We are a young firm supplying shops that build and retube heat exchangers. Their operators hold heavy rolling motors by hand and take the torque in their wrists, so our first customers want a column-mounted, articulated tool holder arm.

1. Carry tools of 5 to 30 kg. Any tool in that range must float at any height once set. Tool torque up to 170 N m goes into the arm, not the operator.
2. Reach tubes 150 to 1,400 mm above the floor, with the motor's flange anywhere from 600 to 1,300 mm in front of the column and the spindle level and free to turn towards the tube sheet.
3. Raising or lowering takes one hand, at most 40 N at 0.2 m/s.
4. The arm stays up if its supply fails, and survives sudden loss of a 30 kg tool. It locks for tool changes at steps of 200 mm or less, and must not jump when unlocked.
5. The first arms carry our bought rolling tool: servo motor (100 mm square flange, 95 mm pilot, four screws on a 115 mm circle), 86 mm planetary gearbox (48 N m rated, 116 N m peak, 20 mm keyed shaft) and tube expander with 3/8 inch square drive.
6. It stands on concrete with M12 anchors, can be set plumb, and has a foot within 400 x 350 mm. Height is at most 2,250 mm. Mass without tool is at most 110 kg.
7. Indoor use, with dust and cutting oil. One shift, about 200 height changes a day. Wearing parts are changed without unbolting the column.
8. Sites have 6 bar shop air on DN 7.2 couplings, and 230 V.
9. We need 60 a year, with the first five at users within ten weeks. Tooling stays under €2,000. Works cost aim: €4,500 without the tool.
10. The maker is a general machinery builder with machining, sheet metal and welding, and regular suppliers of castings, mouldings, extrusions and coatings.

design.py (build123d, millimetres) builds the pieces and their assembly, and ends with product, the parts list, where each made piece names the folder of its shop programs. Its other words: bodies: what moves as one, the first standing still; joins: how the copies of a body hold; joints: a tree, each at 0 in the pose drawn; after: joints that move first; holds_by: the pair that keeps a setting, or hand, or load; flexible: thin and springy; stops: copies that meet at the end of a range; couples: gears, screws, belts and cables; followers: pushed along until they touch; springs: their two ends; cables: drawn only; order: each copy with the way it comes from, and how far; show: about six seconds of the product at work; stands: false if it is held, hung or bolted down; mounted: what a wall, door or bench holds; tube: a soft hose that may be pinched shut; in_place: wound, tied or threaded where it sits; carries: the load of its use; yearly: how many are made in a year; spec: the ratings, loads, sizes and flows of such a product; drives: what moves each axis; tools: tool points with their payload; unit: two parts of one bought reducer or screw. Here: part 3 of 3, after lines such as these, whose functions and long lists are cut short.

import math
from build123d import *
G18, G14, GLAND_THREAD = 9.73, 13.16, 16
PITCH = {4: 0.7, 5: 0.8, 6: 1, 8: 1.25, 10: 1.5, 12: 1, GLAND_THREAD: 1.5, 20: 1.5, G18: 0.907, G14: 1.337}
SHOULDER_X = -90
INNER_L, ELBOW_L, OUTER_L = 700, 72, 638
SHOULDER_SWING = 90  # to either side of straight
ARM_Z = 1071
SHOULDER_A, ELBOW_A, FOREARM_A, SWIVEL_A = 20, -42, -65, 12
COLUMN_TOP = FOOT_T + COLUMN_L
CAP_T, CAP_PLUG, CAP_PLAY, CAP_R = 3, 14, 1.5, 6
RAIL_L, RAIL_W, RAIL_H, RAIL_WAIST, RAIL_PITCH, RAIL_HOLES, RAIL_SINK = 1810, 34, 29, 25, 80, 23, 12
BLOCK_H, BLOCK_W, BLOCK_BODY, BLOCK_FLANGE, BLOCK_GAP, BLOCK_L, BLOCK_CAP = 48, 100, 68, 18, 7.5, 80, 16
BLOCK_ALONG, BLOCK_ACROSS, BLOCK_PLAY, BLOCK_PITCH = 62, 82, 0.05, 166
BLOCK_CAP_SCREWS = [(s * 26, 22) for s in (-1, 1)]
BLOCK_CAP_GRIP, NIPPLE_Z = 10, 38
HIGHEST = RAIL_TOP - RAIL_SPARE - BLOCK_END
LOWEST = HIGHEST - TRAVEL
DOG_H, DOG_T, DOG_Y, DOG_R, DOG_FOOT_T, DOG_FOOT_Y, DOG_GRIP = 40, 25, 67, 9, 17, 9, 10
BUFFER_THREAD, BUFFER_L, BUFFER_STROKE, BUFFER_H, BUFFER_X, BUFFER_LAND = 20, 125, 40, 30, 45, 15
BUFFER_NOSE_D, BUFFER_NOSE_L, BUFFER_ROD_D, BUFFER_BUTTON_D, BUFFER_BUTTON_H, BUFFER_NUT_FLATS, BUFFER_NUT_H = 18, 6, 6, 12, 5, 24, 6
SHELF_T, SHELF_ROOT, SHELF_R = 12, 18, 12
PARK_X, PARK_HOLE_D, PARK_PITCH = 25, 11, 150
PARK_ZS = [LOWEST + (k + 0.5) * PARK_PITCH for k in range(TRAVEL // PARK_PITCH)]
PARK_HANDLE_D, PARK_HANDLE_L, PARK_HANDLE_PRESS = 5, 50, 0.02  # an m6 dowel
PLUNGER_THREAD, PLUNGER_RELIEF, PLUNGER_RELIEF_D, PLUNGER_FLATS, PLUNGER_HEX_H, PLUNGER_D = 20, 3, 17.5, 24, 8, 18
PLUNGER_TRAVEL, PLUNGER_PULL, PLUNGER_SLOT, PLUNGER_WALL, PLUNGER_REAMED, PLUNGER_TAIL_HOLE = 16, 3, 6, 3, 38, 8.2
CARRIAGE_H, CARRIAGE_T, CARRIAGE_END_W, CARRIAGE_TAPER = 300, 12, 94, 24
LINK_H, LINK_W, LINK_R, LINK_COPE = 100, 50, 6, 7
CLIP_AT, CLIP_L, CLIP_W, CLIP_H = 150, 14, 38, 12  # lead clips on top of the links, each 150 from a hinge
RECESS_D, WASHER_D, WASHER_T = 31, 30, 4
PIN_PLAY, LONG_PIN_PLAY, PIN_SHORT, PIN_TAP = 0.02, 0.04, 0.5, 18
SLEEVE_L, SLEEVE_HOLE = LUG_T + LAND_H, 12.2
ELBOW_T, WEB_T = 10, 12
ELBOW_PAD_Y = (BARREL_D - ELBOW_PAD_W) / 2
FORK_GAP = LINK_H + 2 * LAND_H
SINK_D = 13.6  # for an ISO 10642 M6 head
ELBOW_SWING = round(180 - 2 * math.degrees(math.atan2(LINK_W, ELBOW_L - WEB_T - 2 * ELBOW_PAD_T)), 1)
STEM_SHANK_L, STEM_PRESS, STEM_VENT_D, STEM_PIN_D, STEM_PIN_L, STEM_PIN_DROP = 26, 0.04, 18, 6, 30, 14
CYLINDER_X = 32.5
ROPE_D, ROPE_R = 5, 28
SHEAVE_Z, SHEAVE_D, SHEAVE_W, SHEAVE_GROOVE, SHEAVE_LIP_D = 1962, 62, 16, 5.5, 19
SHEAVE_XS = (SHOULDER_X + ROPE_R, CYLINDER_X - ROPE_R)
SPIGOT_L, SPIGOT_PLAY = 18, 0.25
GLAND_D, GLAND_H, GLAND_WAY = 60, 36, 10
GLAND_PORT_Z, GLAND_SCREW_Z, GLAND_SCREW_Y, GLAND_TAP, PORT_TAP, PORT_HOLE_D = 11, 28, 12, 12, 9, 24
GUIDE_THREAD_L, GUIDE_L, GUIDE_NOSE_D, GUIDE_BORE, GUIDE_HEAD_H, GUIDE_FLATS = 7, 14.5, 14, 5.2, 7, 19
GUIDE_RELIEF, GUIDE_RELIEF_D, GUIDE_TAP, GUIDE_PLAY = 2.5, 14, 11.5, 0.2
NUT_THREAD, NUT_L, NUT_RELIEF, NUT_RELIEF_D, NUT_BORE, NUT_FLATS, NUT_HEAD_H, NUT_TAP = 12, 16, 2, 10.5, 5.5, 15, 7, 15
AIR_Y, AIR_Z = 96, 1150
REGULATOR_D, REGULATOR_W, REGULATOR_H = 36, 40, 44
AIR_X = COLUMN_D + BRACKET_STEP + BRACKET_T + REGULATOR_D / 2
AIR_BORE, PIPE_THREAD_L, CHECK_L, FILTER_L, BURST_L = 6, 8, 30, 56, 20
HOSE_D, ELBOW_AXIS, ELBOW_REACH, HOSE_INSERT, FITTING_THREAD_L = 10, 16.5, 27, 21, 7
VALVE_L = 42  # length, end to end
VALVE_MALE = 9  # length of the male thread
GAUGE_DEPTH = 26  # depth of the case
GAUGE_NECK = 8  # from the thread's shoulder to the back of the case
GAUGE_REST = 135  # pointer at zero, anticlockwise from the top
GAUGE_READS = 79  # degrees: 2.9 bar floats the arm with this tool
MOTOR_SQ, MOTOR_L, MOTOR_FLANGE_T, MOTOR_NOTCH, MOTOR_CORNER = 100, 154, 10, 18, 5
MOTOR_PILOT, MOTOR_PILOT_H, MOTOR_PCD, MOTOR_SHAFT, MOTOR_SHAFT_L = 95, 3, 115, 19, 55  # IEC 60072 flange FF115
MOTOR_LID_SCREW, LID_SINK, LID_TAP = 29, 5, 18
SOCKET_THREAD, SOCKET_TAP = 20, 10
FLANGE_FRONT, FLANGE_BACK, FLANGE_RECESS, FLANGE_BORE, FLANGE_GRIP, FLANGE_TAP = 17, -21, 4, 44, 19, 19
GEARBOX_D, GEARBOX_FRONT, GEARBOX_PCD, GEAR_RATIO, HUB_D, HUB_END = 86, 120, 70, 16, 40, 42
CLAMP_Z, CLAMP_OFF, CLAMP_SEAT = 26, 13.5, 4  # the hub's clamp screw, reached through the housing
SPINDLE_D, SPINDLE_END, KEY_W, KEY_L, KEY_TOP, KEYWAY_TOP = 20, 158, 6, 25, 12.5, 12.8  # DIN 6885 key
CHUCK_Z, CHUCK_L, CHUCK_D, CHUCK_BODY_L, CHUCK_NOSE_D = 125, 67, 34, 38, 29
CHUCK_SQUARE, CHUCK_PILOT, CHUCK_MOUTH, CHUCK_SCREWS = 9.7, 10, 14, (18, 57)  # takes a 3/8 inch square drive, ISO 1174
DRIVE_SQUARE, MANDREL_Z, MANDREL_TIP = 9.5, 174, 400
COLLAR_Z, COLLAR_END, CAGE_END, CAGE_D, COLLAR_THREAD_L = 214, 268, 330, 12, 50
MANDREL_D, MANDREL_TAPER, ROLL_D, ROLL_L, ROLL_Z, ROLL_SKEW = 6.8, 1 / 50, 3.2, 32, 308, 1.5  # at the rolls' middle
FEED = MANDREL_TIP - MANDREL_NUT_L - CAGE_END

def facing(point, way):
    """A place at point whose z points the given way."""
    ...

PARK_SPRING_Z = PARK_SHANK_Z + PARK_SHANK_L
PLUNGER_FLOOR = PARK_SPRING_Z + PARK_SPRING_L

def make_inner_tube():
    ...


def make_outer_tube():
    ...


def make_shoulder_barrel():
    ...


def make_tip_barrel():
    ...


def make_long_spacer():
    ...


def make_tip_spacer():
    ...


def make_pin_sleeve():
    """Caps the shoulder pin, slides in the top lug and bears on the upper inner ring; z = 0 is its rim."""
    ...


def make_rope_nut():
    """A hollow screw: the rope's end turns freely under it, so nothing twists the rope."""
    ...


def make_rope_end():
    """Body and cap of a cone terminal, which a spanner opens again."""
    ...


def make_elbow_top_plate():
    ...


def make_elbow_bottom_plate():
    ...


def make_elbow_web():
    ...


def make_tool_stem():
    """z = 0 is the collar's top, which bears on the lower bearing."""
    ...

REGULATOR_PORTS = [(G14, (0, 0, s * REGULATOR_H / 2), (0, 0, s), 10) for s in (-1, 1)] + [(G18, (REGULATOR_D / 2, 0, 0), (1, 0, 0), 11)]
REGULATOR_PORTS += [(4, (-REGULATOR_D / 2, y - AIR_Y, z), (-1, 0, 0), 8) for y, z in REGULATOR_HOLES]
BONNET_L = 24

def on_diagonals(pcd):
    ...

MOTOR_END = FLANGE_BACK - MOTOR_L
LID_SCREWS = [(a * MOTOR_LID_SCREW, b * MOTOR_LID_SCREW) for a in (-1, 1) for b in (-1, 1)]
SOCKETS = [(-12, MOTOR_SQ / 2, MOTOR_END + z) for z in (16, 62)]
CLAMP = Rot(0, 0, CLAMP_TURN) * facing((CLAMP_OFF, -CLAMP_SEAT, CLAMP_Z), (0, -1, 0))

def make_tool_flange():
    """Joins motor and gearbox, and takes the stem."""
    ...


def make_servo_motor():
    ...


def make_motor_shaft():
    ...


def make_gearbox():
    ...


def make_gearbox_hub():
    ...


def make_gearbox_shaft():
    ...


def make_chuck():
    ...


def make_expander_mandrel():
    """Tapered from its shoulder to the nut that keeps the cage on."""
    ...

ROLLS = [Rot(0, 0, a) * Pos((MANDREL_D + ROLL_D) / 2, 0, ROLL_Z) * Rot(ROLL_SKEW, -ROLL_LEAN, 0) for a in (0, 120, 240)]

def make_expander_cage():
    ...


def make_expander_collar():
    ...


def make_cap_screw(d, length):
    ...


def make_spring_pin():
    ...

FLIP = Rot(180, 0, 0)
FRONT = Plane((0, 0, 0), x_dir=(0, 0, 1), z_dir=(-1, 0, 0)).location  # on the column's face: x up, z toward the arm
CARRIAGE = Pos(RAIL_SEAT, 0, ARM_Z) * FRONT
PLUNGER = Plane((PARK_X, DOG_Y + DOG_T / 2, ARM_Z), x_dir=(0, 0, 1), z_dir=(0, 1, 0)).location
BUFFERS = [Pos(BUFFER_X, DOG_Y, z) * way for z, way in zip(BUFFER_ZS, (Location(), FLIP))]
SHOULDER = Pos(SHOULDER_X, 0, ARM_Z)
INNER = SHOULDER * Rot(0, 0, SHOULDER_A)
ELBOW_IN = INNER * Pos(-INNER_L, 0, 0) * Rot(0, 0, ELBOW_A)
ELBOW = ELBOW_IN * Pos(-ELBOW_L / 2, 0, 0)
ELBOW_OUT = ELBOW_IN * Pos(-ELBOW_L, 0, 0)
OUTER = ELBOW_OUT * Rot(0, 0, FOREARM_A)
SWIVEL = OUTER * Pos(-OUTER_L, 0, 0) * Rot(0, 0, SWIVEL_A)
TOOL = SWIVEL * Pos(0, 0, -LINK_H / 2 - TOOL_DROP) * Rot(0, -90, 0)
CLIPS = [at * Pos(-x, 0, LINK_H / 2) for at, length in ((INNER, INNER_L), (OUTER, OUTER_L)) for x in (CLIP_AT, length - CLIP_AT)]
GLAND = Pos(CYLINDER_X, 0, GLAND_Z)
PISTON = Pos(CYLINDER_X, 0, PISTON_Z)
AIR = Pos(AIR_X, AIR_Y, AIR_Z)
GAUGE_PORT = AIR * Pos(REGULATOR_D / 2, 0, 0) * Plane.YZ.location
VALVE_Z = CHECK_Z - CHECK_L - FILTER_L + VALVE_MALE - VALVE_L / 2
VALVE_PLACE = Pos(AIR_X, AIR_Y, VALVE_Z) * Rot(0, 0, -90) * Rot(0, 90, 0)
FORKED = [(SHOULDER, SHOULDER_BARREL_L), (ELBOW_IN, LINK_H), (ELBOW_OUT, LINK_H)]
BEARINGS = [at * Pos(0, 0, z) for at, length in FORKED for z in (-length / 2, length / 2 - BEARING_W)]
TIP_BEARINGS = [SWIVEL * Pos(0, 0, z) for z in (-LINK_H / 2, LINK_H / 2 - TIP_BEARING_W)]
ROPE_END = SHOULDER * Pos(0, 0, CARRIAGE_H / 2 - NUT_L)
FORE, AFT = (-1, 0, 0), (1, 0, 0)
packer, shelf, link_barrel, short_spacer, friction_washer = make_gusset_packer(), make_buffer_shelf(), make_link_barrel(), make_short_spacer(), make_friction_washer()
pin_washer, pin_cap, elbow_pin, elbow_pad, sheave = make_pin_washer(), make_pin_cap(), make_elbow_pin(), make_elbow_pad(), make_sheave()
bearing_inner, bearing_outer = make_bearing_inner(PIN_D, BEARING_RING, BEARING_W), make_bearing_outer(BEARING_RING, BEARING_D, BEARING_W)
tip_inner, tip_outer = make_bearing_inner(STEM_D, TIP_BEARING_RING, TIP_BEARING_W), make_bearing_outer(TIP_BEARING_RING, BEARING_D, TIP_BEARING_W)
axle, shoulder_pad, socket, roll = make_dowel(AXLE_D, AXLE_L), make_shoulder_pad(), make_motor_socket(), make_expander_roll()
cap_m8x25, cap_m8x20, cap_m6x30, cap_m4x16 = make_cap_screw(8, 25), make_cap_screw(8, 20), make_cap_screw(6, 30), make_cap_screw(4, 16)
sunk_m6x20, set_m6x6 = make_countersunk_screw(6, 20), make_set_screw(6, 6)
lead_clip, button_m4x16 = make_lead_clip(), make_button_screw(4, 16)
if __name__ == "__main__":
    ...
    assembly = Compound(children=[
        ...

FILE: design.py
        SHOULDER * Pos(0, 0, CARRIAGE_H / 2 - SLEEVE_L) * make_pin_sleeve(),  # Pin sleeve-1
        SHOULDER * Pos(0, 0, CARRIAGE_H / 2) * make_rope_nut(),  # Rope nut-1
        ROPE_END * make_rope_end(),  # Rope end-1
        SHOULDER * FLIP * Pos(0, 0, CARRIAGE_H / 2 - WASHER_T) * pin_washer,  # Pin washer-1
        SHOULDER * FLIP * Pos(0, 0, CARRIAGE_H / 2) * cap_m8x20,  # Pin screw-1
        SHOULDER * make_long_spacer(),  # Long spacer-1

        INNER * make_shoulder_barrel(),  # Shoulder barrel-1
        INNER * Pos(-INNER_L / 2, 0, 0) * make_inner_tube(),  # Inner tube-1
        OUTER * Pos(-OUTER_L / 2, 0, 0) * make_outer_tube(),  # Outer tube-1
        *[at * lead_clip for at in CLIPS],  # Lead clip
        *[at * Pos(0, 0, CLIP_H) * button_m4x16 for at in CLIPS],  # Clip screw
        *[at * link_barrel for at in (ELBOW_IN * FLIP, ELBOW_OUT)],  # Link barrel
        *[at * short_spacer for at in (ELBOW_IN, ELBOW_OUT)],  # Short spacer
        *[at * bearing_inner for at in BEARINGS],  # Hinge bearing inner
        *[at * bearing_outer for at in BEARINGS],  # Hinge bearing outer
        *[at * Pos(0, 0, length / 2) * friction_washer for at, length in FORKED],  # Friction washer
        SWIVEL * FLIP * make_tip_barrel(),  # Tip barrel-1
        SWIVEL * make_tip_spacer(),  # Tip spacer-1
        *[at * tip_inner for at in TIP_BEARINGS],  # Tip bearing inner
        *[at * tip_outer for at in TIP_BEARINGS],  # Tip bearing outer

        ELBOW * Pos(0, 0, FORK_GAP / 2) * make_elbow_top_plate(),  # Elbow top plate-1
        ELBOW * FLIP * Pos(0, 0, FORK_GAP / 2) * make_elbow_bottom_plate(),  # Elbow bottom plate-1
        ELBOW * Pos(WEB_T / 2, 0, 0) * FRONT * make_elbow_web(),  # Elbow web-1
        *[ELBOW * Rot(0, 0, a) * Pos(-WEB_T / 2, s * ELBOW_PAD_Y, 0) * FRONT * elbow_pad for a in (180, 0) for s in (-1, 1)],  # Elbow pad
        *[at * Pos(0, 0, LINK_H / 2) * elbow_pin for at in (ELBOW_IN, ELBOW_OUT)],  # Elbow pin
        *[at * FLIP * Pos(0, 0, FORK_GAP / 2 + ELBOW_T - WASHER_T) * pin_cap for at in (ELBOW_IN, ELBOW_OUT)],  # Pin cap
        *[at * FLIP * Pos(0, 0, FORK_GAP / 2 + ELBOW_T + PIN_SHORT - (SINK_D - 2.24 * 6) / 2) * sunk_m6x20 for at in (ELBOW_IN, ELBOW_OUT)],  # Pin cap screw

        SWIVEL * Pos(0, 0, -LINK_H / 2) * make_tool_stem(),  # Tool stem-1
        SWIVEL * Pos(0, 0, LINK_H / 2) * pin_washer,  # Pin washer-2
        SWIVEL * Pos(0, 0, LINK_H / 2 + WASHER_T) * cap_m8x20,  # Pin screw-2
        TOOL * make_tool_flange(),  # Tool flange-1
        TOOL * Pos(MOTOR_SQ / 2 - STEM_PIN_DROP, 0, STEM_PIN_L / 2) * make_spring_pin(),  # Stem pin-1
        TOOL * make_servo_motor(),  # Servo motor-1
        TOOL * make_motor_shaft(),  # Motor shaft-1
        *[TOOL * Pos(x, y, MOTOR_END + LID_SINK) * FLIP * cap_m4x16 for x, y in LID_SCREWS],  # Motor lid screw
        *[TOOL * Pos(at) * Rot(-90, 0, 0) * socket for at in SOCKETS],  # Motor socket
        *[TOOL * Pos(x, y, FLANGE_BACK - MOTOR_FLANGE_T) * FLIP * cap_m8x25 for x, y in on_diagonals(MOTOR_PCD)],  # Motor screw
        TOOL * make_gearbox(),  # Gearbox-1
        TOOL * make_gearbox_hub(),  # Gearbox hub-1
        TOOL * CLAMP * make_cap_screw(5, 12),  # Hub screw-1
        TOOL * make_gearbox_shaft(),  # Gearbox shaft-1
        *[TOOL * Pos(x, y, FLANGE_FRONT - FLANGE_GRIP) * FLIP * cap_m6x30 for x, y in on_diagonals(GEARBOX_PCD)],  # Gearbox screw
        TOOL * Pos(0, 0, CHUCK_Z) * make_chuck(),  # Chuck-1
        *[TOOL * facing((0, d / 2 + 6, CHUCK_Z + z), (0, 1, 0)) * set_m6x6 for d, z in zip((SPINDLE_D - PIN_PLAY, DRIVE_SQUARE), CHUCK_SCREWS)],  # Chuck screw
        TOOL * make_expander_cage(),  # Expander cage-1
        TOOL * make_expander_mandrel(),  # Expander mandrel-1
        TOOL * make_expander_collar(),  # Expander collar-1
        *[TOOL * at * roll for at in ROLLS],  # Expander roll
    ])


# ---------------------------------------------------------------- product

BLUE, STEEL, ALLOY, ALUMINIUM = "#0b2a94 paint", "structural steel S355", "alloy steel 42CrMo4", "aluminium 6061-T6"
Z, DOWNWARD = [0, 0, 1], [0, 0, -1]


def made(name, material, finish, **more):
    return {name: {"folder": name.lower().replace(" ", "_"), "material": material, "finish": finish, **more}}


def bought(what, material, finish, grams, *threads):
    return {"bought": what, "material": material, "finish": finish, "grams": grams, **({"threads": list(threads)} if threads else {})}


def thread(male, d, start, way, length):
    """A thread that begins at start and runs against way."""
    return {"male": male, "d": d, "pitch": PITCH[d], "from": list(start), "to": [a - b * length for a, b in zip(start, way)]}


def each(name, first, last=None):
    """Copies 1 to first, or first to last."""
    return [f"{name}-{k}" for k in (range(first, last + 1) if last else range(1, first + 1))]


def point(place, x=0, y=0, z=0):
    return list((place * Pos(x, y, z)).position)


def way(place, x=0, y=0, z=0):
    return list((place * Pos(x, y, z)).position - place.position)


def put(copies, source, travel):
    return {"put": [copies] if isinstance(copies, str) else copies, "from": list(source), "travel": travel}


def hinge(name, on, moves, place, swing, posed, **more):
    return {"name": name, "type": "hinge", "on": on, "moves": moves, "at": point(place), "axis": Z, "range": [-swing - posed, swing - posed], **more}


def lifted(height):
    """The carriage's height and the sheaves' turn."""
    return {"lift": height, **{name: round(math.degrees(height / ROPE_R)) for name in ("front sheave", "rear sheave")}}  # the rope turns them


def bearing(kind, k):
    return [f"{kind} bearing outer-{k}", f"{kind} bearing inner-{k}"]


def fit_barrel(kind, k, spacer_copy, travel, first=DOWNWARD):
    """A barrel takes the bearing that carries the weight from the side first, then the spacer and the other bearing."""
    copies, second = ((2 * k - 1, 2 * k), Z) if first == DOWNWARD else ((2 * k, 2 * k - 1), DOWNWARD)
    return [put(bearing(kind, copies[0]), first, 20), put(spacer_copy, second, travel), put(bearing(kind, copies[1]), second, 20)]


ORIGIN, NEAR, FAR = (0, 0, 0), (0, -1, 0), (0, 1, 0)
SPINDLE, BACKWARD = way(TOOL, z=1), way(TOOL, z=-1)
LIFT = [LOWEST - ARM_Z, HIGHEST - ARM_Z]
BUFFER_JOINTS = ("lower buffer", "upper buffer")
REGULATOR = "balancing air regulator G1/4, 700 l/min both forward and in relief, without constant bleed, locking knob, 0.1 to 8 bar"
HINGE_BEARING = "double-row angular contact ball bearing 3004-2RS, 20 x 42 x 16, C0 9.6 kN"
TIP_BEARING = "deep groove ball bearing 6905-2RS, 25 x 42 x 9, C0 4.5 kN"
BUFFER = "self-compensating hydraulic shock absorber M20x1.5, stroke 40, 125 J, to 3.5 m/s, with fixed stop and return spring of 10 to 20 N"
FITTING = "push-in pneumatic elbow fitting G1/4, 10 mm tube, swivelling, 10 bar"
GAUGE, VALVE = "back-entry pressure gauge 40, 0 to 10 bar, G1/8", "mini ball valve G1/4, male to female, T handle, 15 bar"
MOTOR = "AC servo motor, 100 mm flange, 230 V 1 kW, 3.2 N m at 3000 rpm, with encoder and thermistor"
GEARBOX = f"planetary gearbox {GEAR_RATIO}:1, 120 N m, with clamping hub"
EXPANDER = "three-roll tube expander for 12.1 to 13.2 mm bore, 3/8 inch square drive"

IN_LINE = lambda length: (thread(True, G14, ORIGIN, DOWNWARD, PIPE_THREAD_L), thread(False, G14, (0, 0, -length), DOWNWARD, VALVE_MALE + 1))

product = {
    "name": "Articulated tool holder arm with air counterbalance",
    "yearly": 60,
    "pieces": {
        **made("Foot plate", STEEL, BLUE), **made("Gusset", STEEL, BLUE), **made("Gusset packer", STEEL, BLUE), **made("Rear gusset", STEEL, BLUE),
        **made("Column", STEEL, BLUE), **made("Column cap", STEEL, BLUE),
        **made("Buffer shelf", STEEL, BLUE, threads=[thread(False, BUFFER_THREAD, (BUFFER_X, DOG_Y, SHELF_T), Z, SHELF_T)]),
        **made("Air bracket", STEEL, BLUE), **made("Hose conduit", STEEL, BLUE),
        **made("Carriage plate", STEEL, BLUE), **made("Shoulder lug", STEEL, BLUE), **made("Top lug", STEEL, BLUE),
        **made("Stop dog", STEEL, BLUE, threads=[thread(False, PLUNGER_THREAD, (PARK_X, DOG_Y + DOG_T / 2, 0), FAR, DOG_T)]),
        **made("Plunger body", "steel C45", "blackened steel", threads=[thread(True, PLUNGER_THREAD, (0, 0, -PLUNGER_RELIEF), Z, DOG_T - PLUNGER_RELIEF)]),
        **made("Parking pin", ALLOY, "blackened steel"), **made("Parking spring", "spring steel", "oiled spring steel"),
        **made("Inner tube", STEEL, BLUE), **made("Outer tube", STEEL, BLUE),
        **made("Shoulder barrel", STEEL, BLUE), **made("Link barrel", STEEL, BLUE), **made("Tip barrel", STEEL, BLUE),
        **made("Elbow top plate", STEEL, BLUE), **made("Elbow bottom plate", STEEL, BLUE), **made("Elbow web", STEEL, BLUE),
        **made("Long spacer", STEEL, "blackened steel"), **made("Short spacer", STEEL, "blackened steel"), **made("Tip spacer", STEEL, "blackened steel"),
        **made("Shoulder pin", ALLOY, "blackened steel", threads=[thread(False, NUT_THREAD, ORIGIN, Z, NUT_TAP)]), **made("Elbow pin", ALLOY, "blackened steel"),
        **made("Pin washer", "steel C45", "zinc steel"), **made("Pin cap", "steel C45", "zinc steel"), **made("Pin sleeve", "steel C45", "blackened steel"),
        **made("Rope nut", "steel C45", "zinc steel", threads=[thread(True, NUT_THREAD, (0, 0, -NUT_RELIEF), Z, NUT_L - NUT_RELIEF)]),
        **made("Tool stem", ALLOY, "nickel"), **made("Tool flange", ALUMINIUM, "aluminium"), **made("Chuck", ALLOY, "blackened steel"),
        **made("Friction washer", "felt", "dark blue felt"), **made("Elbow pad", "rubber NBR", "#7d8a92 rubber"), **made("Shoulder pad", "rubber NBR", "#0b2a94 rubber"),
        **made("Head seat", ALUMINIUM, BLUE), **made("Head near half", ALUMINIUM, "aluminium"), **made("Head far half", ALUMINIUM, "aluminium"),
        **made("Head cover", "steel DC01", BLUE), **made("Sheave", ALUMINIUM, "aluminium"),
        **made("Cylinder tube", "aluminium 6063-T6", "aluminium"), **made("End cap", ALUMINIUM, "aluminium"),
        **made("Piston", ALUMINIUM, "aluminium", threads=[thread(False, GLAND_THREAD, ORIGIN, Z, GUIDE_TAP)]),
        **made("Gland", ALUMINIUM, "aluminium", threads=[thread(False, GLAND_THREAD, (0, 0, GLAND_H), Z, GUIDE_TAP)]),
        **made("Rope guide", "brass C360", "brass", threads=[thread(True, GLAND_THREAD, (0, 0, -GUIDE_RELIEF), Z, GUIDE_THREAD_L)]),

        "Rail": bought(f"profile rail 35, {RAIL_L} long", "bearing steel", "ground steel", 11400),
        "Guide block": bought("linear guide block 35, flanged, sealed, 49.5 kN", "bearing steel", "ground steel", 1450,
                              *[thread(False, 10, (a * BLOCK_ALONG / 2, b * BLOCK_ACROSS / 2, BLOCK_H), Z, BLOCK_FLANGE) for a in (-1, 1) for b in (-1, 1)],
                              *[thread(False, 4, (s * BLOCK_L / 2, y, z), (s, 0, 0), 10) for s in (-1, 1) for y, z in BLOCK_CAP_SCREWS]),
        "Block end cap": bought("end cap with wiper, supplied on guide block 35", "acetal (POM)", "#12903c plastic", 35, thread(False, 6, (BLOCK_CAP / 2, 0, NIPPLE_Z), AFT, 8)),
        "Grease nipple": bought("angled M6 lubricating nipple, supplied with guide block 35", "steel", "zinc steel", 8, thread(True, 6, ORIGIN, Z, 6)),
        "Buffer": bought(BUFFER, "steel", "blackened steel", 210, thread(True, BUFFER_THREAD, (0, 0, -BUFFER_NOSE_L), Z, BUFFER_L - BUFFER_NOSE_L)),
        "Buffer rod": bought(BUFFER, "steel", "ground steel", 20),
        "Buffer nut": bought("lock nut M20x1.5, 24 across flats, supplied with the shock absorber", "steel", "blackened steel", 9,
                             thread(False, BUFFER_THREAD, (0, 0, BUFFER_NUT_H), Z, BUFFER_NUT_H)),
        "Parking handle": {"bought": f"ISO2338 {PARK_HANDLE_D}x{PARK_HANDLE_L}"},
        "Lead clip": bought("twin cable clip for two 10 mm leads, with one M4 screw hole", "acetal (POM)", "black plastic", 5),
        "Hinge bearing inner": bought(HINGE_BEARING, "bearing steel", "ground steel", 35), "Hinge bearing outer": bought(HINGE_BEARING, "bearing steel", "ground steel", 65),
        "Tip bearing inner": bought(TIP_BEARING, "bearing steel", "ground steel", 15), "Tip bearing outer": bought(TIP_BEARING, "bearing steel", "ground steel", 27),
        "Sheave bearing inner": {"bought": "BEARING 608"}, "Sheave bearing outer": {"bought": "BEARING 608"},
        "Sheave axle": {"bought": "ISO2338 8x24"},
        "Stem pin": bought("slotted spring pin ISO 8752 6 x 30, heavy duty, 26.04 kN", "spring steel", "oiled spring steel", 3.9),
        "Gland O-ring": {"bought": "ORING 35x2.5"},
        "Rope seal": bought("pneumatic rod seal 5 x 11 x 4, polyurethane u-cup, 16 bar", "TPU", "blue plastic", 0.3),
        "Rope wiper": bought("rod wiper 5 x 10 x 3/4, NBR lip in a steel case", "rubber NBR", "black rubber", 0.5),
        "Piston seal": bought("low-friction pneumatic piston seal 30 x 40 x 7, NBR u-cup", "rubber NBR", "black rubber", 3.5),
        "Guide band": {**bought("split piston guide band 40 x 1.5 x 9.8", "PTFE", "brown plastic", 4), "flexible": True},
        "Rope terminal": bought("swaged button stop for 3 mm wire rope, on the end of the coated rope", "stainless steel 316", "stainless steel", 12),
        "Rope end": bought("swageless cone stop end for 3 mm wire rope, reusable", "stainless steel 316", "stainless steel", 22),
        "Silencer": bought("sintered silencer G1/8", "sintered bronze", "brass", 7, thread(True, G18, ORIGIN, Z, 6)),
        "Regulator": bought(REGULATOR, "aluminium", "light grey paint", 210, *[thread(False, *port) for port in REGULATOR_PORTS]),
        "Regulator knob": bought(REGULATOR, "acetal (POM)", "black plastic", 10),
        "Gauge case": bought(GAUGE, "mild steel S235", "black paint", 47),
        "Gauge stem": bought(GAUGE, "brass", "brass", 23, thread(True, G18, ORIGIN, Z, 8)),
        "Gauge pointer": bought(GAUGE, "aluminium", "black paint", 0.06),
        "Gauge dial": bought(GAUGE, "aluminium", "white paint", 1.5),
        "Check valve": bought("in-line check valve G1/4, 10 bar", "brass", "nickel", 40, *IN_LINE(CHECK_L)),
        "Air filter": bought("in-line air filter G1/4, 5 micron, 10 bar", "aluminium", "aluminium", 55, *IN_LINE(FILTER_L)),
        "Shut-off valve": bought(VALVE, "brass", "nickel", 62, thread(True, G14, (-VALVE_L / 2, 0, 0), FORE, VALVE_MALE), thread(False, G14, (VALVE_L / 2, 0, 0), AFT, VALVE_MALE)),
        "Valve handle": bought(VALVE, "aluminium", "red paint", 7),
        "Coupling plug": bought("air coupling plug DN 7.2, G1/4 male", "brass", "brass", 20, thread(True, G14, ORIGIN, Z, PIPE_THREAD_L)),
        "Outlet elbow": bought(FITTING, "brass", "nickel", 40, thread(True, G14, ORIGIN, Z, FITTING_THREAD_L)),
        "Air tube": {**bought("polyurethane air hose 10 x 7.5, 8 bar", "TPU", "blue plastic", 31), "tube": HOSE_D},
        "Hose-burst valve": bought("pneumatic hose-burst valve G1/4, male to female, shuts tight at 300 l/min out of 4.6 bar, opens when the pressure is back, 10 bar", "brass", "nickel", 30,
                                   thread(True, G14, ORIGIN, Z, FITTING_THREAD_L), thread(False, G14, (0, 0, BURST_L), Z, PORT_TAP)),
        "Elbow fitting": bought(FITTING, "brass", "nickel", 40, thread(True, G14, ORIGIN, Z, FITTING_THREAD_L)),

        "Servo motor": bought(MOTOR, "aluminium", "black paint", 4100, *[thread(False, 4, (x, y, MOTOR_END + LID_SINK), DOWNWARD, LID_TAP) for x, y in LID_SCREWS],
                              *[thread(False, SOCKET_THREAD, at, FAR, SOCKET_TAP) for at in SOCKETS]),
        "Motor shaft": bought(MOTOR, "steel", "steel", 370),
        "Motor socket": bought("angled M23 socket, rotatable", "zinc", "black paint", 80, thread(True, SOCKET_THREAD, ORIGIN, Z, SOCKET_TAP - 3)),
        "Gearbox": bought(GEARBOX, "steel", "aluminium", 1900, *[thread(False, 6, (x, y, FLANGE_FRONT), DOWNWARD, 14) for x, y in on_diagonals(GEARBOX_PCD)]),
        "Gearbox hub": bought(GEARBOX, "steel", "steel", 280, thread(False, 5, point(CLAMP, z=-CLAMP_SEAT - 0.75), way(CLAMP, z=1), 12)),
        "Gearbox shaft": bought(GEARBOX, "steel", "steel", 400),
        "Expander cage": bought(EXPANDER, "tool steel O1", "steel", 60, thread(True, CAGE_D, (0, 0, COLLAR_END), Z, COLLAR_THREAD_L)),
        "Expander mandrel": bought(EXPANDER, "tool steel O1", "ground steel", 70),
        "Expander roll": bought(EXPANDER, "tool steel O1", "ground steel", 2),
        "Expander collar": bought(EXPANDER, "tool steel O1", "blackened steel", 230, thread(False, CAGE_D, (0, 0, COLLAR_END), Z, COLLAR_THREAD_L)),

        **{name: {"bought": size, "finish": "zinc steel"} for name, size in {
            "Levelling screw": "ISO4762 M8x20", "Carriage screw": "ISO7380 M10x25", "Head side screw": "ISO7380 M5x40",
            "Head foot screw": "ISO7380 M6x16", "Head top screw": "ISO4762 M6x30", "Seat screw": "ISO4762 M8x20",
            "Clip screw": "ISO7380 M4x16", "Cover screw": "ISO7380 M4x8", "Column cap screw": "ISO7380 M5x16", "Dog screw": "ISO4762 M8x20",
            "Cylinder screw": "ISO7380 M6x16", "Bracket screw": "ISO7380 M6x10", "Regulator screw": "ISO7380 M4x8", "Motor lid screw": "ISO4762 M4x16"}.items()},
        **{name: {"bought": size, "finish": "blackened steel"} for name, size in {
            "Rail screw": "ISO4762 M8x25", "Pin screw": "ISO4762 M8x20", "Pin cap screw": "ISO10642 M6x20",
            "Motor screw": "ISO4762 M8x25", "Gearbox screw": "ISO4762 M6x30", "Chuck screw": "ISO4026 M6x6",
            "Block cap screw": "ISO4762 M4x16", "Hub screw": "ISO4762 M5x12"}.items()},
    },
    "bodies": {
        "frame": ["Foot plate-1"],
        "carriage": ["Carriage plate-1", "Shoulder lug-1", "Top lug-1", "Shoulder pin-1", "Pin sleeve-1", "Rope nut-1", "Rope end-1", "Long spacer-1", "Pin washer-1", "Pin screw-1",
                     *each("Guide block", 2), *each("Block end cap", 4), *each("Block cap screw", 8), *each("Grease nipple", 2), *each("Carriage screw", 8),
                     *each("Shoulder pad", 2), *each("Hinge bearing inner", 2), "Stop dog-1", *each("Dog screw", 4), "Plunger body-1", "Parking spring-1"],
        "parking pin": ["Parking pin-1", "Parking handle-1"],
        "lower buffer": ["Buffer rod-1"],
        "upper buffer": ["Buffer rod-2"],
        "inner link": ["Inner tube-1", "Shoulder barrel-1", "Link barrel-1", *each("Hinge bearing outer", 4), *each("Friction washer", 2),
                       *each("Lead clip", 2), *each("Clip screw", 2)],
        "elbow link": ["Elbow web-1", "Elbow top plate-1", "Elbow bottom plate-1", *each("Elbow pad", 4), *each("Elbow pin", 2), *each("Pin cap", 2),
                       *each("Pin cap screw", 2), *each("Short spacer", 2), *each("Hinge bearing inner", 3, 6)],
        "outer link": ["Outer tube-1", "Link barrel-2", "Tip barrel-1", *each("Hinge bearing outer", 5, 6), *each("Tip bearing outer", 2), "Friction washer-3",
                       *each("Lead clip", 3, 4), *each("Clip screw", 3, 4)],
        "tool": ["Tool stem-1", "Pin washer-2", "Pin screw-2", "Tip spacer-1", *each("Tip bearing inner", 2), "Tool flange-1", "Stem pin-1",
                 "Servo motor-1", *each("Motor lid screw", 4), *each("Motor socket", 2), *each("Motor screw", 4), "Gearbox-1", *each("Gearbox screw", 4)],
        "spindle": ["Gearbox shaft-1", "Chuck-1", *each("Chuck screw", 2), "Expander mandrel-1"],
        "cage": ["Expander cage-1", "Expander collar-1", *each("Expander roll", 3)],
        "rotor": ["Motor shaft-1", "Gearbox hub-1", "Hub screw-1"],
        "piston": ["Piston-1", "Piston seal-1", "Guide band-1", "Rope terminal-1", "Rope seal-2", "Rope guide-2"],
        "front sheave": ["Sheave-1", *each("Sheave bearing outer", 2)],
        "rear sheave": ["Sheave-2", *each("Sheave bearing outer", 3, 4)],
        "valve handle": ["Valve handle-1"],
        "regulator knob": ["Regulator knob-1"],
        "gauge pointer": ["Gauge pointer-1"],
    },
    "joins": [
        # MIG welds, 4 mm on the forks and links and 6 mm at the foot, ground flush at the barrels' ends; both forks are welded round a gauge sleeve
        ["Column-1", "Foot plate-1", "weld"], ["Rear gusset-1", "Foot plate-1", "weld"],
        *[[name, "Column-1", "weld"] for name in ("Rear gusset-1", *each("Gusset packer", 2), *each("Buffer shelf", 2), "Hose conduit-1")],
        *[[f"Gusset-{k}", other, "weld"] for k in (1, 2) for other in ("Foot plate-1", f"Gusset packer-{k}")],
        *[[lug, "Carriage plate-1", "weld"] for lug in ("Shoulder lug-1", "Top lug-1")],
        ["Inner tube-1", "Shoulder barrel-1", "weld"], ["Inner tube-1", "Link barrel-1", "weld"],
        ["Outer tube-1", "Link barrel-2", "weld"], ["Outer tube-1", "Tip barrel-1", "weld"],
        ["Elbow web-1", "Elbow top plate-1", "weld"], ["Elbow web-1", "Elbow bottom plate-1", "weld"],
        # Bearing fits, the sheaves' with retaining compound; the screws and studs of pins, rope, head, plunger and chuck take thread locker.
        # The rope nut and the end screws of the hinge pins and the stem are tightened to 12 N m, no more
        *[[f"Hinge bearing outer-{2 * k + j}", name, "press"] for k, name in enumerate(["Shoulder barrel-1", *each("Link barrel", 2)]) for j in (1, 2)],
        *[[name, "Tip barrel-1", "press"] for name in each("Tip bearing outer", 2)],
        *[[f"Sheave bearing outer-{2 * k - j}", f"Sheave-{k}", "press"] for k in (1, 2) for j in (0, 1)],
        ["Tool stem-1", "Tool flange-1", "press"], ["Stem pin-1", "Tool flange-1", "press"],  # the stem is shrunk in, down to its step; the pin secures it
        ["Rope wiper-1", "Rope guide-1", "press"], ["Rope seal-1", "Gland-1", "press"], ["Rope seal-2", "Piston-1", "press"],  # the wiper by its case, the seals by their outer lips
        ["Parking handle-1", "Parking pin-1", "press"],
        ["Gearbox hub-1", "Motor shaft-1", "clamp"],
        *[["Air tube-1", fitting, "clamp"] for fitting in ("Outlet elbow-1", "Elbow fitting-1")],  # their collets grip it
        ["End cap-1", "Cylinder tube-1", "glue"],  # epoxy, which also seals it
        *[[pad, "Elbow web-1", "glue"] for pad in each("Elbow pad", 4)],
        *[[pad, "Carriage plate-1", "glue"] for pad in each("Shoulder pad", 2)],
        *[[f"Friction washer-{k + 1}", name, "glue"] for k, name in enumerate(["Shoulder barrel-1", *each("Link barrel", 2)])],
    ],
    "joints": [
        {"name": "lift", "type": "slide", "on": "frame", "moves": "carriage", "at": point(CARRIAGE, z=RAIL_H), "axis": Z, "range": LIFT},
        {"name": "park", "type": "turn-slide", "on": "carriage", "moves": "parking pin", "at": point(PLUNGER), "axis": NEAR, "range": [-PLUNGER_PULL, PLUNGER_TRAVEL],
         "after": {"lift": PARK_ZS[5] - ARM_Z, "park.slide": -PLUNGER_PULL, "park.turn": 90}, "holds_by": ["Parking handle-1", "Plunger body-1"]},
        *[{"name": name, "type": "slide", "on": "frame", "moves": name, "at": point(at), "axis": way(at, z=-1), "range": [0, BUFFER_STROKE]}
          for name, at in zip(BUFFER_JOINTS, BUFFERS)],
        hinge("shoulder", "carriage", "inner link", SHOULDER, SHOULDER_SWING, SHOULDER_A, holds_by=["Friction washer-1", "Top lug-1"]),
        hinge("elbow", "inner link", "elbow link", ELBOW_IN, ELBOW_SWING, ELBOW_A, holds_by=["Friction washer-2", "Elbow top plate-1"]),
        hinge("forearm", "elbow link", "outer link", ELBOW_OUT, ELBOW_SWING, FOREARM_A, holds_by=["Friction washer-3", "Elbow top plate-1"]),
        {"name": "swivel", "type": "hinge", "on": "outer link", "moves": "tool", "at": point(SWIVEL), "axis": Z},
        {"name": "spindle", "type": "hinge", "on": "tool", "moves": "spindle", "at": point(TOOL, z=GEARBOX_FRONT), "axis": SPINDLE},
        {"name": "cage", "type": "turn-slide", "on": "spindle", "moves": "cage", "at": point(TOOL, z=ROLL_Z), "axis": SPINDLE, "range": [0, FEED]},
        {"name": "rotor", "type": "hinge", "on": "tool", "moves": "rotor", "at": point(TOOL, z=FLANGE_BACK), "axis": SPINDLE},
        {"name": "piston", "type": "slide", "on": "frame", "moves": "piston", "at": point(PISTON), "axis": DOWNWARD, "range": LIFT},
        *[{"name": name, "type": "hinge", "on": "frame", "moves": name, "at": [x, 0, SHEAVE_Z], "axis": FAR} for name, x in zip(("front sheave", "rear sheave"), SHEAVE_XS)],
        {"name": "air valve", "type": "hinge", "on": "frame", "moves": "valve handle", "at": point(VALVE_PLACE), "axis": FAR, "range": [0, 90]},
        # The knob runs out after a few turns
        {"name": "pressure", "type": "hinge", "on": "frame", "moves": "regulator knob", "at": point(AIR, y=-REGULATOR_W / 2 - BONNET_L), "axis": FAR},
        {"name": "gauge", "type": "hinge", "on": "frame", "moves": "gauge pointer", "at": point(GAUGE_PORT, z=GAUGE_NECK + GAUGE_DEPTH), "axis": FORE, "range": [-GAUGE_READS, 2 * GAUGE_REST - GAUGE_READS]},
    ],
    "stops": [
        {"joint": "lift", "at": LIFT[0], "between": ["Stop dog-1", "Buffer-1"]},
        {"joint": "lift", "at": LIFT[1], "between": ["Stop dog-1", "Buffer-2"]},
        {"joint": "shoulder", "at": SHOULDER_SWING - SHOULDER_A, "between": ["Inner tube-1", "Shoulder pad-1"]},
        {"joint": "shoulder", "at": -SHOULDER_SWING - SHOULDER_A, "between": ["Inner tube-1", "Shoulder pad-2"]},
        *[{"joint": "elbow", "at": s * ELBOW_SWING - ELBOW_A, "between": ["Inner tube-1", pad]} for s, pad in zip((-1, 1), each("Elbow pad", 2))],
        *[{"joint": "forearm", "at": s * ELBOW_SWING - FOREARM_A, "between": ["Outer tube-1", pad]} for s, pad in zip((1, -1), each("Elbow pad", 3, 4))],
    ],
    "followers": [{"joint": name, "between": [rod, "Stop dog-1"], "toward": -1} for name, rod in zip(BUFFER_JOINTS, each("Buffer rod", 2))],
    "springs": [{"copy": "Parking spring-1", "from": ["parking pin", point(PLUNGER, z=PARK_SPRING_Z)], "to": ["carriage", point(PLUNGER, z=PLUNGER_FLOOR)]}],
    "couples": [
        {"follows": "piston", "drive": "lift", "ratio": 1, "cable": True},
        {"follows": "rotor", "drive": "spindle", "ratio": GEAR_RATIO, "between": ["Gearbox hub-1", "Gearbox shaft-1"], "unit": True},
    ],
    "drives": [
        # No controller moves the lift: the hand does, and the cylinder only carries the weight (570 N with a 30 kg tool, at 4.6 bar)
        {"joint": "lift", "by": ["Cylinder tube-1", "Piston-1"], "rated": 740, "peak": 740, "speed": 500},
        # The tool's controller caps the torque, and is set to a few N m for this small expander
        {"joint": "spindle", "by": ["Servo motor-1", "Motor shaft-1"], "rated": 48, "peak": 116, "speed": 1125},
    ],
    "tools": [{"on": "Tool stem-1", "at": point(TOOL), "payload_kg": 30}],
    # Supply: shop air, 6 bar: coupling plug, shut-off valve, filter, check valve, regulator with gauge, 10 mm tube, hose-burst valve,
    # room above the piston. The check valve holds the arm if the supply fails. The hose-burst valve holds it if the tube does, or if it
    # sinks at more than 0.7 to 0.9 m/s. If 30 kg of load is lost, the arm reaches the upper buffer with 60 J at most.
    # The parking pin locks it for a tool change and for the night; turning the regulator down then empties the cylinder,
    # and the pin stays caught until the arm floats again.
    # The arm has no electrics. The tool's power lead (230 V, 6 A, with earth) and encoder lead plug into its two sockets; they, the fuse
    # and the thermistor's cut-out belong to the tool's separate controller
    "cables": [
        {"d": ROPE_D, "finish": "steel", "through": [  # 3 mm 7 x 19 wire rope, nylon coated; it breaks at 5.3 kN, seven times the cylinder's pull
            ["carriage", point(ROPE_END), Z], ["carriage", point(SHOULDER, z=CARRIAGE_H / 2 + NUT_HEAD_H), Z],
            ["frame", [SHOULDER_X, 0, SHEAVE_Z], Z],
            *[["frame", [x, 0, SHEAVE_Z + ROPE_R], AFT] for x in SHEAVE_XS],
            ["frame", [CYLINDER_X, 0, SHEAVE_Z], DOWNWARD], ["frame", point(GLAND, z=-SPIGOT_L), DOWNWARD], ["piston", point(PISTON, z=GUIDE_HEAD_H), DOWNWARD]]},
    ],
    "order": [
        {"put": ["Foot plate-1"]}, put("Column-1", Z, 30), put("Gusset packer-1", NEAR, 30), put("Gusset-1", NEAR, 30), put("Gusset packer-2", FAR, 30), put("Gusset-2", FAR, 30),
        put("Rear gusset-1", AFT, 30), put(each("Buffer shelf", 2), FAR, 30), put("Hose conduit-1", AFT, 30), put(each("Levelling screw", 4), Z, 30),
        {"group": "cylinder", "steps": [{"put": ["Cylinder tube-1"]}, put("End cap-1", DOWNWARD, 20), put("Silencer-1", DOWNWARD, 10)]},
        put("@cylinder", Z, 1890), put("Cylinder screw-3", AFT, 20),
        # The rope comes with its stop swaged on. Piston, gland, their seals and guides and the rope nut slide over its free end, which is laid
        # in the head, cut to length and fitted with the rope end last; so they come off again, and the seals are changed from above
        {"group": "piston", "steps": [{"put": ["Piston-1"]}, put("Piston seal-1", Z, 20), put("Guide band-1", DOWNWARD, 20), put("Rope terminal-1", DOWNWARD, 60),
                                      put("Rope seal-2", Z, 30), put("Rope guide-2", Z, 25)]},
        {"group": "gland", "steps": [{"put": ["Gland-1"]}, put("Gland O-ring-1", DOWNWARD, 15), put("Rope seal-1", Z, 25), put("Rope guide-1", Z, 20), put("Rope wiper-1", Z, 10)]},
        put("@piston", Z, 1160), put("@gland", Z, 190), put(each("Cylinder screw", 2), AFT, 20), put("Hose-burst valve-1", AFT, 25), put("Elbow fitting-1", AFT, 15),
        put("Rail-1", FORE, 30), put(each("Rail screw", RAIL_HOLES), FORE, 40),
        put(["Buffer-1", "Buffer rod-1"], Z, 100), put("Buffer nut-1", DOWNWARD, 86), put(["Buffer-2", "Buffer rod-2"], DOWNWARD, 100), put("Buffer nut-2", Z, 86),
        # The blocks come with their end caps on
        *[{"group": f"block {k}", "steps": [
            {"put": [f"Guide block-{k}"]}, put(f"Block end cap-{2 * k - 1}", DOWNWARD, 10), put(each("Block cap screw", 4 * k - 3, 4 * k - 2), DOWNWARD, 25),
            put(f"Block end cap-{2 * k}", Z, 10), put(each("Block cap screw", 4 * k - 1, 4 * k), Z, 25), put(f"Grease nipple-{k}", nipple_way, 10)]}
          for k, nipple_way in ((1, Z), (2, DOWNWARD))],
        put("@block 1", Z, 950), put("@block 2", Z, 800),
        {"group": "plunger", "steps": [
            {"put": ["Plunger body-1"]}, put("Parking spring-1", NEAR, 55), put("Parking pin-1", NEAR, 80), put("Parking handle-1", Z, 40)]},
        {"group": "carriage", "steps": [
            {"put": ["Carriage plate-1"]}, put(["Shoulder lug-1", "Top lug-1"], FORE, 20), put(each("Shoulder pad", 2), FORE, 10),
            put("Stop dog-1", AFT, 20), put(each("Dog screw", 4), AFT, 25), put("@plunger", FAR, 30)]},
        put("@carriage", FORE, 120), put(each("Carriage screw", 8), FORE, 30), put("Head seat-1", FORE, 30), put(each("Seat screw", 2), FORE, 30),
        *[{"group": f"sheave {k}", "steps": [{"put": [f"Sheave-{k}"]}, put(bearing("Sheave", 2 * k - 1), NEAR, 20), put(bearing("Sheave", 2 * k), NEAR, 15)]} for k in (1, 2)],
        {"group": "head", "steps": [
            {"put": ["Head far half-1"]}, put(each("Sheave axle", 2), NEAR, 20), put("@sheave 1", NEAR, 30), put("@sheave 2", NEAR, 30),
            put("Head near half-1", NEAR, 25), put(each("Head side screw", 3), NEAR, 45)]},
        put("@head", FORE, 80), put(each("Head top screw", 2), FORE, 95), put(each("Head foot screw", 2), FORE, 20),
        put("Head cover-1", Z, 110), put(each("Cover screw", 2), Z, 12), put("Column cap-1", Z, 20), put(each("Column cap screw", 2), AFT, 15),
        {"group": "inner link", "steps": [
            {"put": ["Inner tube-1"]}, put("Shoulder barrel-1", way(INNER, x=1), 30), put("Link barrel-1", way(INNER, x=-1), 30),
            *fit_barrel("Hinge", 1, "Long spacer-1", 280), *fit_barrel("Hinge", 2, "Short spacer-1", 100, Z), put(each("Friction washer", 2), Z, 10)]},
        put("@inner link", way(INNER, x=-1), 80), put("Shoulder pin-1", Z, 305), put("Pin sleeve-1", Z, 15), put("Rope end-1", Z, 60), put("Rope nut-1", Z, 20),
        put("Pin washer-1", DOWNWARD, 10), put("Pin screw-1", DOWNWARD, 25),
        {"group": "elbow", "steps": [
            {"put": ["Elbow web-1"]}, put("Elbow top plate-1", Z, 20), put("Elbow bottom plate-1", DOWNWARD, 20),
            put(each("Elbow pad", 2), way(ELBOW, x=1), 65), put(each("Elbow pad", 3, 4), way(ELBOW, x=-1), 65)]},
        put("@elbow", way(ELBOW, x=-1), 70), put("Elbow pin-1", Z, 125), put("Pin cap-1", DOWNWARD, 10), put("Pin cap screw-1", DOWNWARD, 25),
        {"group": "outer link", "steps": [
            {"put": ["Outer tube-1"]}, put("Link barrel-2", way(OUTER, x=1), 30), put("Tip barrel-1", way(OUTER, x=-1), 30),
            *fit_barrel("Hinge", 3, "Short spacer-2", 100), *fit_barrel("Tip", 1, "Tip spacer-1", 100, Z), put("Friction washer-3", Z, 10)]},
        put("@outer link", way(ELBOW, x=-1), 70), put("Elbow pin-2", Z, 125), put("Pin cap-2", DOWNWARD, 10), put("Pin cap screw-2", DOWNWARD, 25),
        # The motor comes with its lid screws and sockets on
        {"group": "motor", "steps": [
            {"put": ["Servo motor-1", "Motor shaft-1"]}, put(each("Motor lid screw", 4), BACKWARD, 25), put(each("Motor socket", 2), way(TOOL, y=1), 12)]},
        {"group": "tool", "steps": [
            {"put": ["Tool flange-1"]}, put("Tool stem-1", Z, 35), put("Stem pin-1", SPINDLE, 35),
            put(["Gearbox-1", "Gearbox hub-1", "Gearbox shaft-1"], SPINDLE, 25), put(each("Gearbox screw", 4), BACKWARD, 45),
            put("@motor", BACKWARD, 65), put(each("Motor screw", 4), BACKWARD, 170),
            put("Hub screw-1", way(TOOL * CLAMP, z=1), 55), put("Chuck-1", SPINDLE, 40), put(["Expander cage-1", "Expander mandrel-1", "Expander collar-1", *each("Expander roll", 3)], SPINDLE, 25),
            put(each("Chuck screw", 2), way(TOOL, y=1), 15)]},
        put("@tool", DOWNWARD, 110), put("Pin washer-2", Z, 10), put("Pin screw-2", Z, 25),
        put(each("Lead clip", 4), Z, 15), put(each("Clip screw", 4), Z, 25),  # over the tool's leads
        {"group": "air set", "steps": [
            {"put": ["Regulator-1", "Regulator knob-1"]}, put(["Gauge case-1", "Gauge stem-1", "Gauge dial-1", "Gauge pointer-1"], AFT, 15), put("Outlet elbow-1", Z, 12), put("Check valve-1", DOWNWARD, 12),
            put("Air filter-1", DOWNWARD, 12), put(["Shut-off valve-1", "Valve handle-1"], DOWNWARD, 12), put("Coupling plug-1", DOWNWARD, 12),
            put("Air bracket-1", FAR, 150), put(each("Regulator screw", 2), FORE, 12)]},
        put("@air set", AFT, 30), put(each("Bracket screw", 4), AFT, 15),
        {"put": ["Air tube-1"], "in_place": "threaded"},  # it is fed up the conduit and pushed into both fittings
    ],
    "show": [
        {"move": {**lifted(450), "shoulder": 25, "elbow": -3, "forearm": 20, "swivel": 32, "cage.slide": FEED}, "seconds": 1.4},
        {"move": {"shoulder": 15, "elbow": 7, "forearm": 30, "swivel": 22, "spindle": 720, "cage.slide": 0}, "seconds": 0.9},
        {"move": {"shoulder": 25, "elbow": -3, "forearm": 20, "swivel": 32, "spindle": 0, "cage.slide": FEED}, "seconds": 0.7},
        {"move": {**lifted(-500), "shoulder": -65, "elbow": 87, "forearm": 110, "swivel": -58}, "seconds": 1.8},
        {"move": {"shoulder": -55, "elbow": 77, "forearm": 100, "swivel": -48, "spindle": 720, "cage.slide": 0}, "seconds": 0.9},
        {"move": {**lifted(0), "shoulder": 0, "elbow": 0, "forearm": 0, "swivel": 0, "spindle": 0}, "seconds": 1.3},
    ],
    "stands": False,
    "mounted": ["Foot plate-1"],  # three M12 anchors draw it down on the floor or trolley and onto the levelling screws; unbolted it would tip
    "carries": [{"on": ["Tool stem-1"], "newtons": 300}],  # the rated 170 N m of tool torque bends the journal to 111 MPa and the neck to 162, before their notches
    "spec": {
        "grams": 102000,
        "size": [None, None, COLUMN_TOP + CAP_T],
        "loads": [{"in": "Cylinder tube-1", "bar": 6}, {"joint": "spindle", "newton_metres": 116},
                  {"on": "Buffer-1", "newtons": 3500, "way": DOWNWARD}],  # its rated 125 J over the 40 mm stroke
        "flows": [{"of": "air", "bar": 6, "in": [AIR_X, AIR_Y, VALVE_Z - VALVE_L / 2 - 20], "out": point(GLAND, z=3 - SPIGOT_L),
                   "open": {"air valve": 0}, "shut": {"air valve": 90}, "bore": AIR_BORE}],
    },
}
